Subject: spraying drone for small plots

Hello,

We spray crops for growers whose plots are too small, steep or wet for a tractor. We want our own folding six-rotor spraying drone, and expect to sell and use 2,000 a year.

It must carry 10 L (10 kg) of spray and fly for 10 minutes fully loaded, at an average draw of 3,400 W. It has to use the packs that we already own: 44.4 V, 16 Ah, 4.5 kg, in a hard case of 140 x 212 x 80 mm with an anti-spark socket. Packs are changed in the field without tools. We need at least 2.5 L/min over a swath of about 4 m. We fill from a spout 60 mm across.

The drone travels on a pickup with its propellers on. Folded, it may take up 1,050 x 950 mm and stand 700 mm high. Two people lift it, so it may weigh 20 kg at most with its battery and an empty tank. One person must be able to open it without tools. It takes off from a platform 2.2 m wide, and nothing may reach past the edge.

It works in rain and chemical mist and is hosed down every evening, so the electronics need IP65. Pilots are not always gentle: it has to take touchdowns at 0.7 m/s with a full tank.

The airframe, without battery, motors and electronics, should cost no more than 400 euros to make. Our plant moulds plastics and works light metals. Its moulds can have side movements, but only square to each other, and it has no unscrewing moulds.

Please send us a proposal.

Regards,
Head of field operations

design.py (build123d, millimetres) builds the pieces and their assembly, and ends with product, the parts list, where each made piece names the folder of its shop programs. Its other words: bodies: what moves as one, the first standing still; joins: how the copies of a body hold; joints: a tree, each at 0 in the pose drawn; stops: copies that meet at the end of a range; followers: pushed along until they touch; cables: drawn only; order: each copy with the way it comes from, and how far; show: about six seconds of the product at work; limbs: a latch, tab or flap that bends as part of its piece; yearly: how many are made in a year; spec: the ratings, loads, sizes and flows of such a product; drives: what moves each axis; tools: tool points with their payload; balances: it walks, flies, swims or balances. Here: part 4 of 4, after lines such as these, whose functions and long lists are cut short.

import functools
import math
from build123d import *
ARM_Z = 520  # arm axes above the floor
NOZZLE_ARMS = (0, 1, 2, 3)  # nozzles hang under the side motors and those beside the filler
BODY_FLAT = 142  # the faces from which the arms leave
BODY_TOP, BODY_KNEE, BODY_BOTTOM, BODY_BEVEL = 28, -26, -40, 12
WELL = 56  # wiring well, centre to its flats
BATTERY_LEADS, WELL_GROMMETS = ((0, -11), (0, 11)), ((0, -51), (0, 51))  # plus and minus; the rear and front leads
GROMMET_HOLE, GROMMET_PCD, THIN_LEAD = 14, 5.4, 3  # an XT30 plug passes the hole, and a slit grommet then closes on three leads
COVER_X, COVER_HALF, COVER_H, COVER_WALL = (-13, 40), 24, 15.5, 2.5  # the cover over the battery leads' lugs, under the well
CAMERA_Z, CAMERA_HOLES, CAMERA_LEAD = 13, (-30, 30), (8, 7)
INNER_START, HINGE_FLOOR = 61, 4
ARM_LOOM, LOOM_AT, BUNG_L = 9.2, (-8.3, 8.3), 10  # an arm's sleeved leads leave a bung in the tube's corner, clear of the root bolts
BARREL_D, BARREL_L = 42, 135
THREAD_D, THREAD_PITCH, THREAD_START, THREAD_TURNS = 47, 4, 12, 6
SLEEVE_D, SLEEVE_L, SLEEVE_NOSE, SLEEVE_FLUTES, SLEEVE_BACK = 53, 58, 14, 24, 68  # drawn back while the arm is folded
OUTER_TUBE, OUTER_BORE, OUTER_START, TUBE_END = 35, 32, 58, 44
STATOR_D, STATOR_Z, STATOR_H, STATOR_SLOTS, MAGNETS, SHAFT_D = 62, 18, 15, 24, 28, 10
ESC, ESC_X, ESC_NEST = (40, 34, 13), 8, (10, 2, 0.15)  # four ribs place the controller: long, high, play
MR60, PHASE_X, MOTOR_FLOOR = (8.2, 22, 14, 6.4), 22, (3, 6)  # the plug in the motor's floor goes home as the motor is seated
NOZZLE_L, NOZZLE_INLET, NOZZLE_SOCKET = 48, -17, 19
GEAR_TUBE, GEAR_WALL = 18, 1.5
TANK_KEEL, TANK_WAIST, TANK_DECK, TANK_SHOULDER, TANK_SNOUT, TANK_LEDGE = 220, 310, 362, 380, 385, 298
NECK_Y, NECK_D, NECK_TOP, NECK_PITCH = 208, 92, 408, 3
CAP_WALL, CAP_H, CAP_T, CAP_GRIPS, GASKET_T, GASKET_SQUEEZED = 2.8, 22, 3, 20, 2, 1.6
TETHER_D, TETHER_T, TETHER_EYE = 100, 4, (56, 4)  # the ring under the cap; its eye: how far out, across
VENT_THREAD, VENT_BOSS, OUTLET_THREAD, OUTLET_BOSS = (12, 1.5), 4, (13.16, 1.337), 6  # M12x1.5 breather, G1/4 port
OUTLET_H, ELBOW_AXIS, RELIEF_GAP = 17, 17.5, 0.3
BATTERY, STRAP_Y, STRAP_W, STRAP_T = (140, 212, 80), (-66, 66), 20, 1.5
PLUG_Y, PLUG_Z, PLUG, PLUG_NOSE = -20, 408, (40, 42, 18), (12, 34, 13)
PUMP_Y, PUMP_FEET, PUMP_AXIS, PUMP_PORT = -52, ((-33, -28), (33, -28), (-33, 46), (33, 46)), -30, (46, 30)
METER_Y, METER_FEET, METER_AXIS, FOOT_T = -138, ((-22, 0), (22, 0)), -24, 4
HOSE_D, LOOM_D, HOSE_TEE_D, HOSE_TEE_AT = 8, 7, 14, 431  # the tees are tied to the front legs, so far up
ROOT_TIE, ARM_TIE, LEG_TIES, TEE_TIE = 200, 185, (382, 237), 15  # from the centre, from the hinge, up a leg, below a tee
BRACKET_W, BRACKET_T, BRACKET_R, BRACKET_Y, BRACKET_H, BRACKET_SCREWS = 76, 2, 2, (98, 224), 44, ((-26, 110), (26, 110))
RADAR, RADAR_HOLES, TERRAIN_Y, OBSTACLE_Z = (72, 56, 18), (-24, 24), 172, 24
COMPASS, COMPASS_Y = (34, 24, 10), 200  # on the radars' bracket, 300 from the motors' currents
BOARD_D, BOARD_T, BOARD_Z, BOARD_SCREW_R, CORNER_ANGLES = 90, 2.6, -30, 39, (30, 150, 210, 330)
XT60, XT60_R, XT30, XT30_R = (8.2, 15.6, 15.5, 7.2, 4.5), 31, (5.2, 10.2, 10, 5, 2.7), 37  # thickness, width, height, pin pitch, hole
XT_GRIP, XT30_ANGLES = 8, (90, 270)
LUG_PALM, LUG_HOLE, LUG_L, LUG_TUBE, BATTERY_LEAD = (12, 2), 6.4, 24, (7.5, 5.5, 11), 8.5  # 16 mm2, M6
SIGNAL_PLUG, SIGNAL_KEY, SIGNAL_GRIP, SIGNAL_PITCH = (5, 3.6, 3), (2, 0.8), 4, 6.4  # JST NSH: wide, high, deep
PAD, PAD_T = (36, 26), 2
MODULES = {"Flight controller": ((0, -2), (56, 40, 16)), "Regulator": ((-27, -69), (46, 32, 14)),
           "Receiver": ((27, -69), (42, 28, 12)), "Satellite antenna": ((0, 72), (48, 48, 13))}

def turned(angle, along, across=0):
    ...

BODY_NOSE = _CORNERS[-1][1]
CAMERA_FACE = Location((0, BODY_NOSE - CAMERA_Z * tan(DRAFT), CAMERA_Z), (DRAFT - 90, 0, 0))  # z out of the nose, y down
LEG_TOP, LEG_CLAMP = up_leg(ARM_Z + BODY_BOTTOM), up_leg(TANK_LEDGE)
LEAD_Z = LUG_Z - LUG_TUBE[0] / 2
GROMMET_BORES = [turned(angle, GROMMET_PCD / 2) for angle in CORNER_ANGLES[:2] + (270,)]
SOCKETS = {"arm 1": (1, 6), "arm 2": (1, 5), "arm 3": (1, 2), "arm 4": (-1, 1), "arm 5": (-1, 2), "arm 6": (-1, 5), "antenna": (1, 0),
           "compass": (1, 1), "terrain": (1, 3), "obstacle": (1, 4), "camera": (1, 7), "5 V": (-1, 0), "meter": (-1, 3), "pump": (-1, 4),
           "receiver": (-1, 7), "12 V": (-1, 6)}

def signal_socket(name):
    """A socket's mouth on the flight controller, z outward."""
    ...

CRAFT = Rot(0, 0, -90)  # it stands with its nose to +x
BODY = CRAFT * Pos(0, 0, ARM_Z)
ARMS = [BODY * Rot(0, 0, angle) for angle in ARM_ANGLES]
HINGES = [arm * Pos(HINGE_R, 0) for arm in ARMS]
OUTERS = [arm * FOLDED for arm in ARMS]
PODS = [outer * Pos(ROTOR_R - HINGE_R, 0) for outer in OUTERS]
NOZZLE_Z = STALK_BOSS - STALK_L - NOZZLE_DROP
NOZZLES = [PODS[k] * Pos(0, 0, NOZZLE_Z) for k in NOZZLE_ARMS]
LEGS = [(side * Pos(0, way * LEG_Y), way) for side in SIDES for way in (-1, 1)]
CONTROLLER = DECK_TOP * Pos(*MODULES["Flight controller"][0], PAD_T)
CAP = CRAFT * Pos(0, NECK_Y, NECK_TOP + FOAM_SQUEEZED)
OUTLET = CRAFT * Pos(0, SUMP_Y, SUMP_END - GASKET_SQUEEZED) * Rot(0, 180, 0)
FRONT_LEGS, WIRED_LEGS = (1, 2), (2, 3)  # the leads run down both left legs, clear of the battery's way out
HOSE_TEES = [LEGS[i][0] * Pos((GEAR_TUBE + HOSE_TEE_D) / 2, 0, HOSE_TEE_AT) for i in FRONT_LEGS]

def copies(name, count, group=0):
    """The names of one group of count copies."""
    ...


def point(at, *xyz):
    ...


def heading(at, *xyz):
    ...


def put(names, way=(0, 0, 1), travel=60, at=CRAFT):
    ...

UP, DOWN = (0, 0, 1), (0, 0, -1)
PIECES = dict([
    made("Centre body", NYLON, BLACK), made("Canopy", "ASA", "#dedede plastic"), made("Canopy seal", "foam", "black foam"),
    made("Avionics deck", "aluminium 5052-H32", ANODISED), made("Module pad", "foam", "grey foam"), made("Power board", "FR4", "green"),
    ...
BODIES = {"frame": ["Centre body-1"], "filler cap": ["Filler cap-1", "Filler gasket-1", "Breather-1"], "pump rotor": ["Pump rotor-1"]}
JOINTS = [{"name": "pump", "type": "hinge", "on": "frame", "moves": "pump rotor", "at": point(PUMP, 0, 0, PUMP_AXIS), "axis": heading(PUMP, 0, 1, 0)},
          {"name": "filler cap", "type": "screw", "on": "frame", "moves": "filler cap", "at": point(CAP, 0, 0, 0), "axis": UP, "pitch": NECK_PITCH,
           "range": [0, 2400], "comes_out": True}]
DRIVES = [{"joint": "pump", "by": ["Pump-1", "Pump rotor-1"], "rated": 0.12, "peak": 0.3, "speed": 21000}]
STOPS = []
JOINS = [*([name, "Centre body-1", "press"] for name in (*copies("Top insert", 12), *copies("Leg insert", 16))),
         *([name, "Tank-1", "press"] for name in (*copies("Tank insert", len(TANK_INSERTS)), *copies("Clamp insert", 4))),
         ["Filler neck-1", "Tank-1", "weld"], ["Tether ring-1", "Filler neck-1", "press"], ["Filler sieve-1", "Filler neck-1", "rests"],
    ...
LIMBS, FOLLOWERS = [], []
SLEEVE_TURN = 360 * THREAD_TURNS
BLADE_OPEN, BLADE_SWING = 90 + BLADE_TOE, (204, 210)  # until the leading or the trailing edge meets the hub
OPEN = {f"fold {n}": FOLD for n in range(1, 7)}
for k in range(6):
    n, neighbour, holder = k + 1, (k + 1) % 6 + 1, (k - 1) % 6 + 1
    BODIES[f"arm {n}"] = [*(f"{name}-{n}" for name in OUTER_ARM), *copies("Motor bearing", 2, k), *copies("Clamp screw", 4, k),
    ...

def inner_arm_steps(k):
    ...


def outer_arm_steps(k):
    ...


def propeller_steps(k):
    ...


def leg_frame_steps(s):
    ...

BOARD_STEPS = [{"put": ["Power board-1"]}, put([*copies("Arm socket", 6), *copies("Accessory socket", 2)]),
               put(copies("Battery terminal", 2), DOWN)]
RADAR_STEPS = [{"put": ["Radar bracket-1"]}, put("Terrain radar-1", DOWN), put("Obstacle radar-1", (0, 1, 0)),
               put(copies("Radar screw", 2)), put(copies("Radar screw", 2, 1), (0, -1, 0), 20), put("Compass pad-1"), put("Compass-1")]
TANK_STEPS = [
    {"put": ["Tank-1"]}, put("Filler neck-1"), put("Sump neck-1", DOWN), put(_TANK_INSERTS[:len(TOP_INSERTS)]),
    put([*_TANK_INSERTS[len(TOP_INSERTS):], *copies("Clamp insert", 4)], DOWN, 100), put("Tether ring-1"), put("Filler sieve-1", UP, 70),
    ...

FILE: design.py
ORDER = [
    # body and board
    {"put": ["Centre body-1"]}, put(copies("Top insert", 12)), put(copies("Leg insert", 16), DOWN), put(copies("Grommet", 2), DOWN),
    put("Vent membrane-1", UP, 80), {"group": "board", "steps": BOARD_STEPS}, put("@board", UP, 80), put(copies("Board screw", 4), UP, 80),
    put(copies("Cable lug", 2), DOWN), put(copies("Terminal screw", 2), DOWN), put("Strain relief-1", DOWN), put("Power cover-1", DOWN),
    put(copies("Cover screw", 4), DOWN),
    # arms
    *(step for k in range(6) for step in inner_arm_steps(k)),
    *(step for k in range(6) for step in outer_arm_steps(k)),
    put([*copies("Arm plug", 6), *copies("Accessory plug", 2)]),
    # one leg frame, the tank, the other leg frame
    put(copies("Leg socket", 4), DOWN), put(copies("Socket screw", 16), DOWN), *leg_frame_steps(0),
    {"group": "radars", "steps": RADAR_STEPS}, {"group": "tank", "steps": TANK_STEPS},
    {"put": ["@tank"], "path": [point(CRAFT, -70, 0, 0), [0, 0, -300]]},
    *leg_frame_steps(1), put(copies("Tank screw", 4), DOWN, 15),
    {"group": "cap", "steps": [{"put": ["Filler cap-1"]}, put("Filler gasket-1", DOWN), put("Breather-1")]}, put("@cap", UP, 30),
    *(put(name, (1, 0, 0), 30, at) for name, at in zip(copies("Hose tee", 2), HOSE_TEES)),
    {"put": [*copies("Tee tie", 2), *copies("Leg tie", 4), *copies("Root tie", 4), *copies("Arm tie", 4)], "in_place": "tied"},
    # avionics and canopy
    {"group": "camera", "steps": [{"put": ["Camera-1"]}, put("Camera ring-1", DOWN, 10, BODY * CAMERA_FACE)]},
    put("@camera", UP, 30, BODY * CAMERA_FACE), put(copies("Camera nut", 2), UP, 30), put(copies("Camera screw", 2), UP, 30, BODY * CAMERA_FACE),
    put("Avionics deck-1"), put(copies("Deck screw", 4)), put(copies("Module pad", 4)), put([f"{name}-1" for name in MODULES]),
    *(put([f"Signal plug-{n}" for n, (face, _) in enumerate(SOCKETS.values(), 1) if face == end], (0, end, 0), 10) for end in (1, -1)),
    put("Canopy seal-1"), put("Canopy-1", UP, 90), put(copies("Canopy screw", 8)),
    # propellers and battery
    *(step for k in range(6) for step in propeller_steps(k)),
    {"put": ["Battery-1"], "path": [[0, 0, 4], point(CRAFT, 0, -300, 0)]}, {"put": copies("Battery strap", 2), "in_place": "wound"},
    put("Battery plug-1", (1, 0, 0), 120),
]

# Supply and signals
#   44.4 V, 75 A in hover, 150 A climbing, 270 A for seconds at full thrust: 400 A battery with its protection > QS10 plug (the isolator)
#     > 16 mm2 silicone pair > crimped lugs > 350 A terminals > power board
#   44.4 V, 12.5 A each, 45 A peak: board > XT60 > 12 AWG pair in each arm > 80 A controller > MR60 > three phase leads > motor
#   44.4 V, 1.4 A: board > 5 A fuse > front XT30 > pump
#   44.4 V, 0.5 A: board > 5 A fuse > rear XT30 > regulator > two leads > flight controller
#     one lead has 5 V and its return on two contacts each; the other has 12 V on two, a return, and the battery's voltage to be measured
#   flight controller > six throttle leads and the pump's; receiver, satellite antenna, compass and flow meter (5 V); camera and radars (12 V)
#   Each thin lead is one sheath with all its cores, and ends in a plug at the flight controller; that plug and the XT plugs pass every hole
#     on their way, so an arm or the tank comes off with its leads.
#   An arm's three leads run in one braided sleeve, potted where it passes the bung. They are cut for the folded arm; in the straight one
#     the spare 40 mm lie as a shallow wave in the tubes.
#   There is no brake, encoder or stop button: the transmitter's motor cut disarms the controllers.
RED, DARK, HOSE = "#c8202c plastic", "black rubber", "clear"
X, Y, BACK, LEFT = (1, 0, 0), (0, 1, 0), (0, -1, 0), (-1, 0, 0)


def cable(d, finish, *legs):
    """Each leg: a body, a place on it, and there a row of points with their directions."""
    return {"d": d, "finish": finish,
            "through": [[body, point(at, *xyz), heading(at, *way)] for body, at, *stations in legs for xyz, way in stations]}


def plugged(name):
    """The place and direction at which a lead leaves its plug in the flight controller."""
    return "frame", CONTROLLER * signal_socket(name), ((0, 0, SIGNAL_GRIP), UP)


def into_well(name):
    """From its plug down through the deck's window."""
    return *plugged(name), ((0, -10, SIGNAL_GRIP + 10), BACK)


def arm_cables(k):
    arm, hinge, outer, pod = ("frame", ARMS[k]), ("frame", HINGES[k]), (f"arm {k + 1}", OUTERS[k]), (f"arm {k + 1}", PODS[k])
    plug_top, esc_face, (y0, z0) = BOARD_Z + BOARD_T + XT60[2] + XT_GRIP, ESC_X - ESC[0] / 2, LOOM_AT

    def along(y, z):
        return ((*arm, ((INNER_START, y0 + y, z0 + z), X), ((BODY_FLAT, y0 + y, z0 + z), X)), (*hinge, ((-8, y, z), X)),
                (*outer, ((8, y, z), X), ((BARREL_L, y, z), X)), (*pod, ((-TUBE_END - 4, y, z - 8), (1, 0, -0.15)), ((esc_face, y, z - 13), X)))

    cables = [cable(4.2, finish, (*arm, ((XT60_R, side * XT60[3] / 2, plug_top), UP)), *along(side * 2.1, 0))
              for side, finish in ((1, DARK), (-1, RED))]
    cables.append(cable(2.4, "white plastic", into_well(f"arm {k + 1}"), (*arm, ((WELL - 6, y0, z0 + 3.4), (1, 0, -0.15))), *along(0, 2.6)))
    cables.append(cable(ARM_LOOM, "black fabric", *along(0, 0)))
    cables += [cable(3.2, DARK, (*pod, ((PHASE_X, y, MOTOR_FLOOR[1]), UP), ((PHASE_X, y, STATOR_Z - 2.5), UP))) for y in (-MR60[3], 0, MR60[3])]
    if k in NOZZLE_ARMS:
        end, under = 1 if k % 2 else -1, -(OUTER_TUBE + HOSE_D) / 2  # it is cut for its way round the folded hinge, and sags under the straight one
        cables.append(cable(HOSE_D, HOSE, ("frame", HOSE_TEES[k // 2], ((0, end * 8, 0), (0, end, 0)), ((0, end * 24, 0), (0, end, 0))),
                            (*arm, ((ROOT_TIE - 4, 0, under), X), ((ROOT_TIE + 4, 0, under), X)), (*hinge, ((-50, 0, -40), (1, 0, -0.1))),
                            (*outer, ((50, 0, -42), X), ((ARM_TIE - 4, 0, under), X), ((ARM_TIE + 4, 0, under), X)),
                            (*pod, ((-120, 0, -38), (1, 0, -0.2)), ((NOZZLE_INLET - 6, 0, -110), (0.25, 0, -1)),
                             ((NOZZLE_INLET, 0, NOZZLE_Z - 10), DOWN))))
    return cables


def on_frame(d, finish, *stations):
    return cable(d, finish, ("frame", CRAFT, *stations))


def down_a_leg(start, grommet, bore, end):
    """A lead from the well through its bore of a grommet, over the battery and down a left leg in the loom, to a unit under the tank."""
    (at, way), (x, y), tied = LEGS[WIRED_LEGS[1 - grommet]], GROMMET_BORES[bore], (GEAR_TUBE + LOOM_D) / 2
    aside, (u0, v0) = math.copysign(1, WELL_GROMMETS[grommet][1]), turned(120 * bore + 90, (LOOM_D - THIN_LEAD) / 2 - 0.2)
    y += WELL_GROMMETS[grommet][1]
    out = ((x, y, ARM_Z - 18), DOWN), ((x, y, _FLOOR - 3), DOWN), ((-30, y + aside * 14, 463 - 3.5 * (1, 0, 2)[bore]), (-1, aside * 0.4, 0))
    rows = ((-16, 25, 445, (0.7, -0.2, -1)), (0, 16, 415, (0, -0.15, -1)), (0, tied, LEG_TIES[0], DOWN), (0, 21, LEG_CLAMP - 14, DOWN),
            (0, tied, LEG_TIES[1], DOWN))
    loom = [((u + u0, way * (v + v0), z), (du, way * dv, dz)) for u, v, z, (du, dv, dz) in rows]
    return cable(THIN_LEAD, DARK, start, ("frame", CRAFT, *out), ("frame", at, *loom), ("frame", CRAFT, *end))


_FLOOR, _MODULE = ARM_Z + BODY_BOTTOM, ARM_Z + 38  # under the body, and at the modules' leads
_XT30_TOP, _PORT = ARM_Z + BOARD_Z + BOARD_T + XT30[2] + XT_GRIP, (PUMP_Y + PUMP_PORT[1], TANK_KEEL + PUMP_AXIS)
_ELBOW, _MANIFOLD = CAP_T + OUTLET_BOSS + ELBOW_AXIS, (METER_Y - 22, TANK_KEEL + METER_AXIS)
_LEAD, _PLUG = ARM_Z + LEAD_Z, BATTERY[0] / 2 + PLUG[0]
CABLES = [
    *(one for k in range(6) for one in arm_cables(k)),
    # battery plus and minus
    *(on_frame(BATTERY_LEAD, finish, ((LUG_L, y, _LEAD), X), ((COVER_X[1] + 10, y, _LEAD), X), ((_PLUG, y + PLUG_Y / 2, _LEAD - 2), (1, -0.3, 0)),
               ((_PLUG + 33, y + PLUG_Y - 2, (_LEAD + PLUG_Z) / 2), DOWN), ((_PLUG, y + PLUG_Y, PLUG_Z), LEFT))
      for (_, y), finish in zip(BATTERY_LEADS, (RED, DARK))),
    # board to regulator; regulator, receiver, satellite antenna and camera to flight controller
    on_frame(3.6, DARK, ((0, -XT30_R, _XT30_TOP), UP), ((-16, -41, ARM_Z + 26), UP), ((-18, -53, _MODULE), BACK)),
    *(cable(THIN_LEAD, DARK, plugged(name), ("frame", CRAFT, ((x, -53, _MODULE), BACK))) for name, x in (("5 V", -30), ("12 V", -9))),
    cable(THIN_LEAD, DARK, plugged("receiver"), ("frame", CRAFT, ((30, -55, _MODULE), BACK))),
    cable(THIN_LEAD, DARK, plugged("antenna"), ("frame", CRAFT, ((-21, 60, _MODULE + 2), (0.5, 1, 0)))),
    cable(THIN_LEAD, DARK, plugged("camera"),
          ("frame", CRAFT, ((30, 70, _MODULE - 2), Y), ((14, 112, _MODULE - 2), (-0.5, 1, 0)), ((CAMERA_LEAD[0], BODY_NOSE - 10, ARM_Z + 24), DOWN),
           ((CAMERA_LEAD[0], BODY_NOSE, ARM_Z + CAMERA_Z), Y))),
    # the pump's supply and its signal, and the flow meter
    down_a_leg(("frame", CRAFT, ((0, XT30_R, _XT30_TOP), UP), ((0, 0, ARM_Z + 18), BACK)), 0, 2, [((-150, -70, 198), X), ((-26, -66, 200), X)]),
    down_a_leg(into_well("pump"), 0, 0, [((-150, -63, 196), X), ((-26, -58, 200), X)]),
    down_a_leg(into_well("meter"), 0, 1, [((-150, -70, 204), (1, -0.3, -0.2)), ((-100, -100, 196), (1, -0.6, 0)), ((-14, METER_Y, 203), X)]),
    # radars and compass
    *(down_a_leg(into_well(name), 1, bore, [((-150, 100, 198 + 4 * bore), (0.6, 1, 0)), (end, X)])
      for bore, (name, end) in enumerate((("obstacle", (-RADAR[0] / 2, BRACKET_Y[1] + 9, TANK_KEEL + OBSTACLE_Z)),
                                          ("compass", (-COMPASS[0] / 2, COMPASS_Y, TANK_KEEL + PAD_T + COMPASS[2] / 2)),
                                          ("terrain", (-RADAR[0] / 2, TERRAIN_Y, TANK_KEEL - 11))))),
    # hoses: sump to pump, pump to flow meter, flow meter to both tees
    cable(12, HOSE, ("frame", OUTLET, ((10, 0, _ELBOW), X), ((46, 0, _ELBOW), X)),
          ("frame", CRAFT, ((-85, 14, 175), (0, -1, 0.4)), ((-PUMP_PORT[0], *_PORT), X), ((-26, *_PORT), X))),
    on_frame(HOSE_D, HOSE, ((26, *_PORT), X), ((PUMP_PORT[0], *_PORT), X), ((78, -62, 172), (0, -1, -0.5)), ((32, -132, 136), (-1, -0.4, 0)),
             ((0, METER_Y, 168), UP), ((0, METER_Y, 182), UP)),
    *(cable(HOSE_D, HOSE, ("frame", CRAFT, ((side * 18, *_MANIFOLD), (side, 0, 0)), ((side * 40, *_MANIFOLD), (side, 0, 0)),
                           ((side * 132, -60, 232), (side * 0.4, 1, 0.6)), ((side * 150, 10, 305), (0, 0.7, 1))),
            ("frame", tee, ((0, 0, -34), UP), ((0, 0, -6), UP))) for side, tee in zip((1, -1), HOSE_TEES)),
    cable(3, DARK, ("filler cap", CAP, ((0, 13, 9), Y), ((0, 50, 9), Y)),
          ("frame", CRAFT * Pos(0, NECK_Y, TANK_SNOUT), ((0, TETHER_EYE[0] + 8, 20), DOWN), ((0, TETHER_EYE[0], 1), DOWN))),
]
FLOWS = [
    {"of": "water", "bar": 0.02, "in": point(CAP, 0, 0, -10), "out": point(OUTLET, 25, 0, _ELBOW), "bore": 3},  # tank, strainer, elbow
    {"of": "water", "bar": 3.5, "in": point(CRAFT, -40, *_PORT), "out": point(CRAFT, 40, *_PORT), "bore": 5},  # pump
    {"of": "water", "bar": 3.5, "in": point(NOZZLES[0], NOZZLE_INLET, 0, -2), "out": point(NOZZLES[0], 0, 0, -NOZZLE_L - 12), "bore": 1},
]


def every(joint, value, sides=("",)):
    return {f"{joint} {n}{side}": value for n in range(1, 7) for side in sides}


SHOW = [
    {"move": OPEN, "seconds": 2},
    {"move": every("lock", THREAD_TURNS * THREAD_PITCH - SLEEVE_BACK, [".slide"]), "seconds": 0.4},
    {"move": {**every("lock", -SLEEVE_BACK, [".slide"]), **every("lock", -SLEEVE_TURN, [".turn"])}, "seconds": 0.8},
    {"move": every("blade", BLADE_OPEN, "ab"), "seconds": 1},
    {"move": {**every("rotor", 1440), "pump": 1440}, "seconds": 3, "steady": True},
]

product = {
    "name": "Folding hexacopter agricultural spraying drone, 10 L", "yearly": 2000,
    "pieces": PIECES, "bodies": BODIES, "joins": JOINS, "joints": JOINTS, "stops": STOPS, "drives": DRIVES,
    "limbs": LIMBS, "followers": FOLLOWERS, "cables": CABLES, "order": ORDER, "show": SHOW,
    "balances": True,
    "tools": [{"on": "Tank-1", "at": [0, 0, TANK_DECK], "payload_kg": 10}],
    "spec": {"grams": 18000,  # 28 kg at take-off, less 10 L
             "size": [None, None, 600], "volts": 44.4, "watts": 3400, "run_hours": 0.167,
             # The room under the canopy is shut by its seal, the bungs, collars, grommets, camera ring, vent membrane and power cover.
             "ip": 65,
             "use": "aircraft, outdoor, wet", "flows": FLOWS},
}
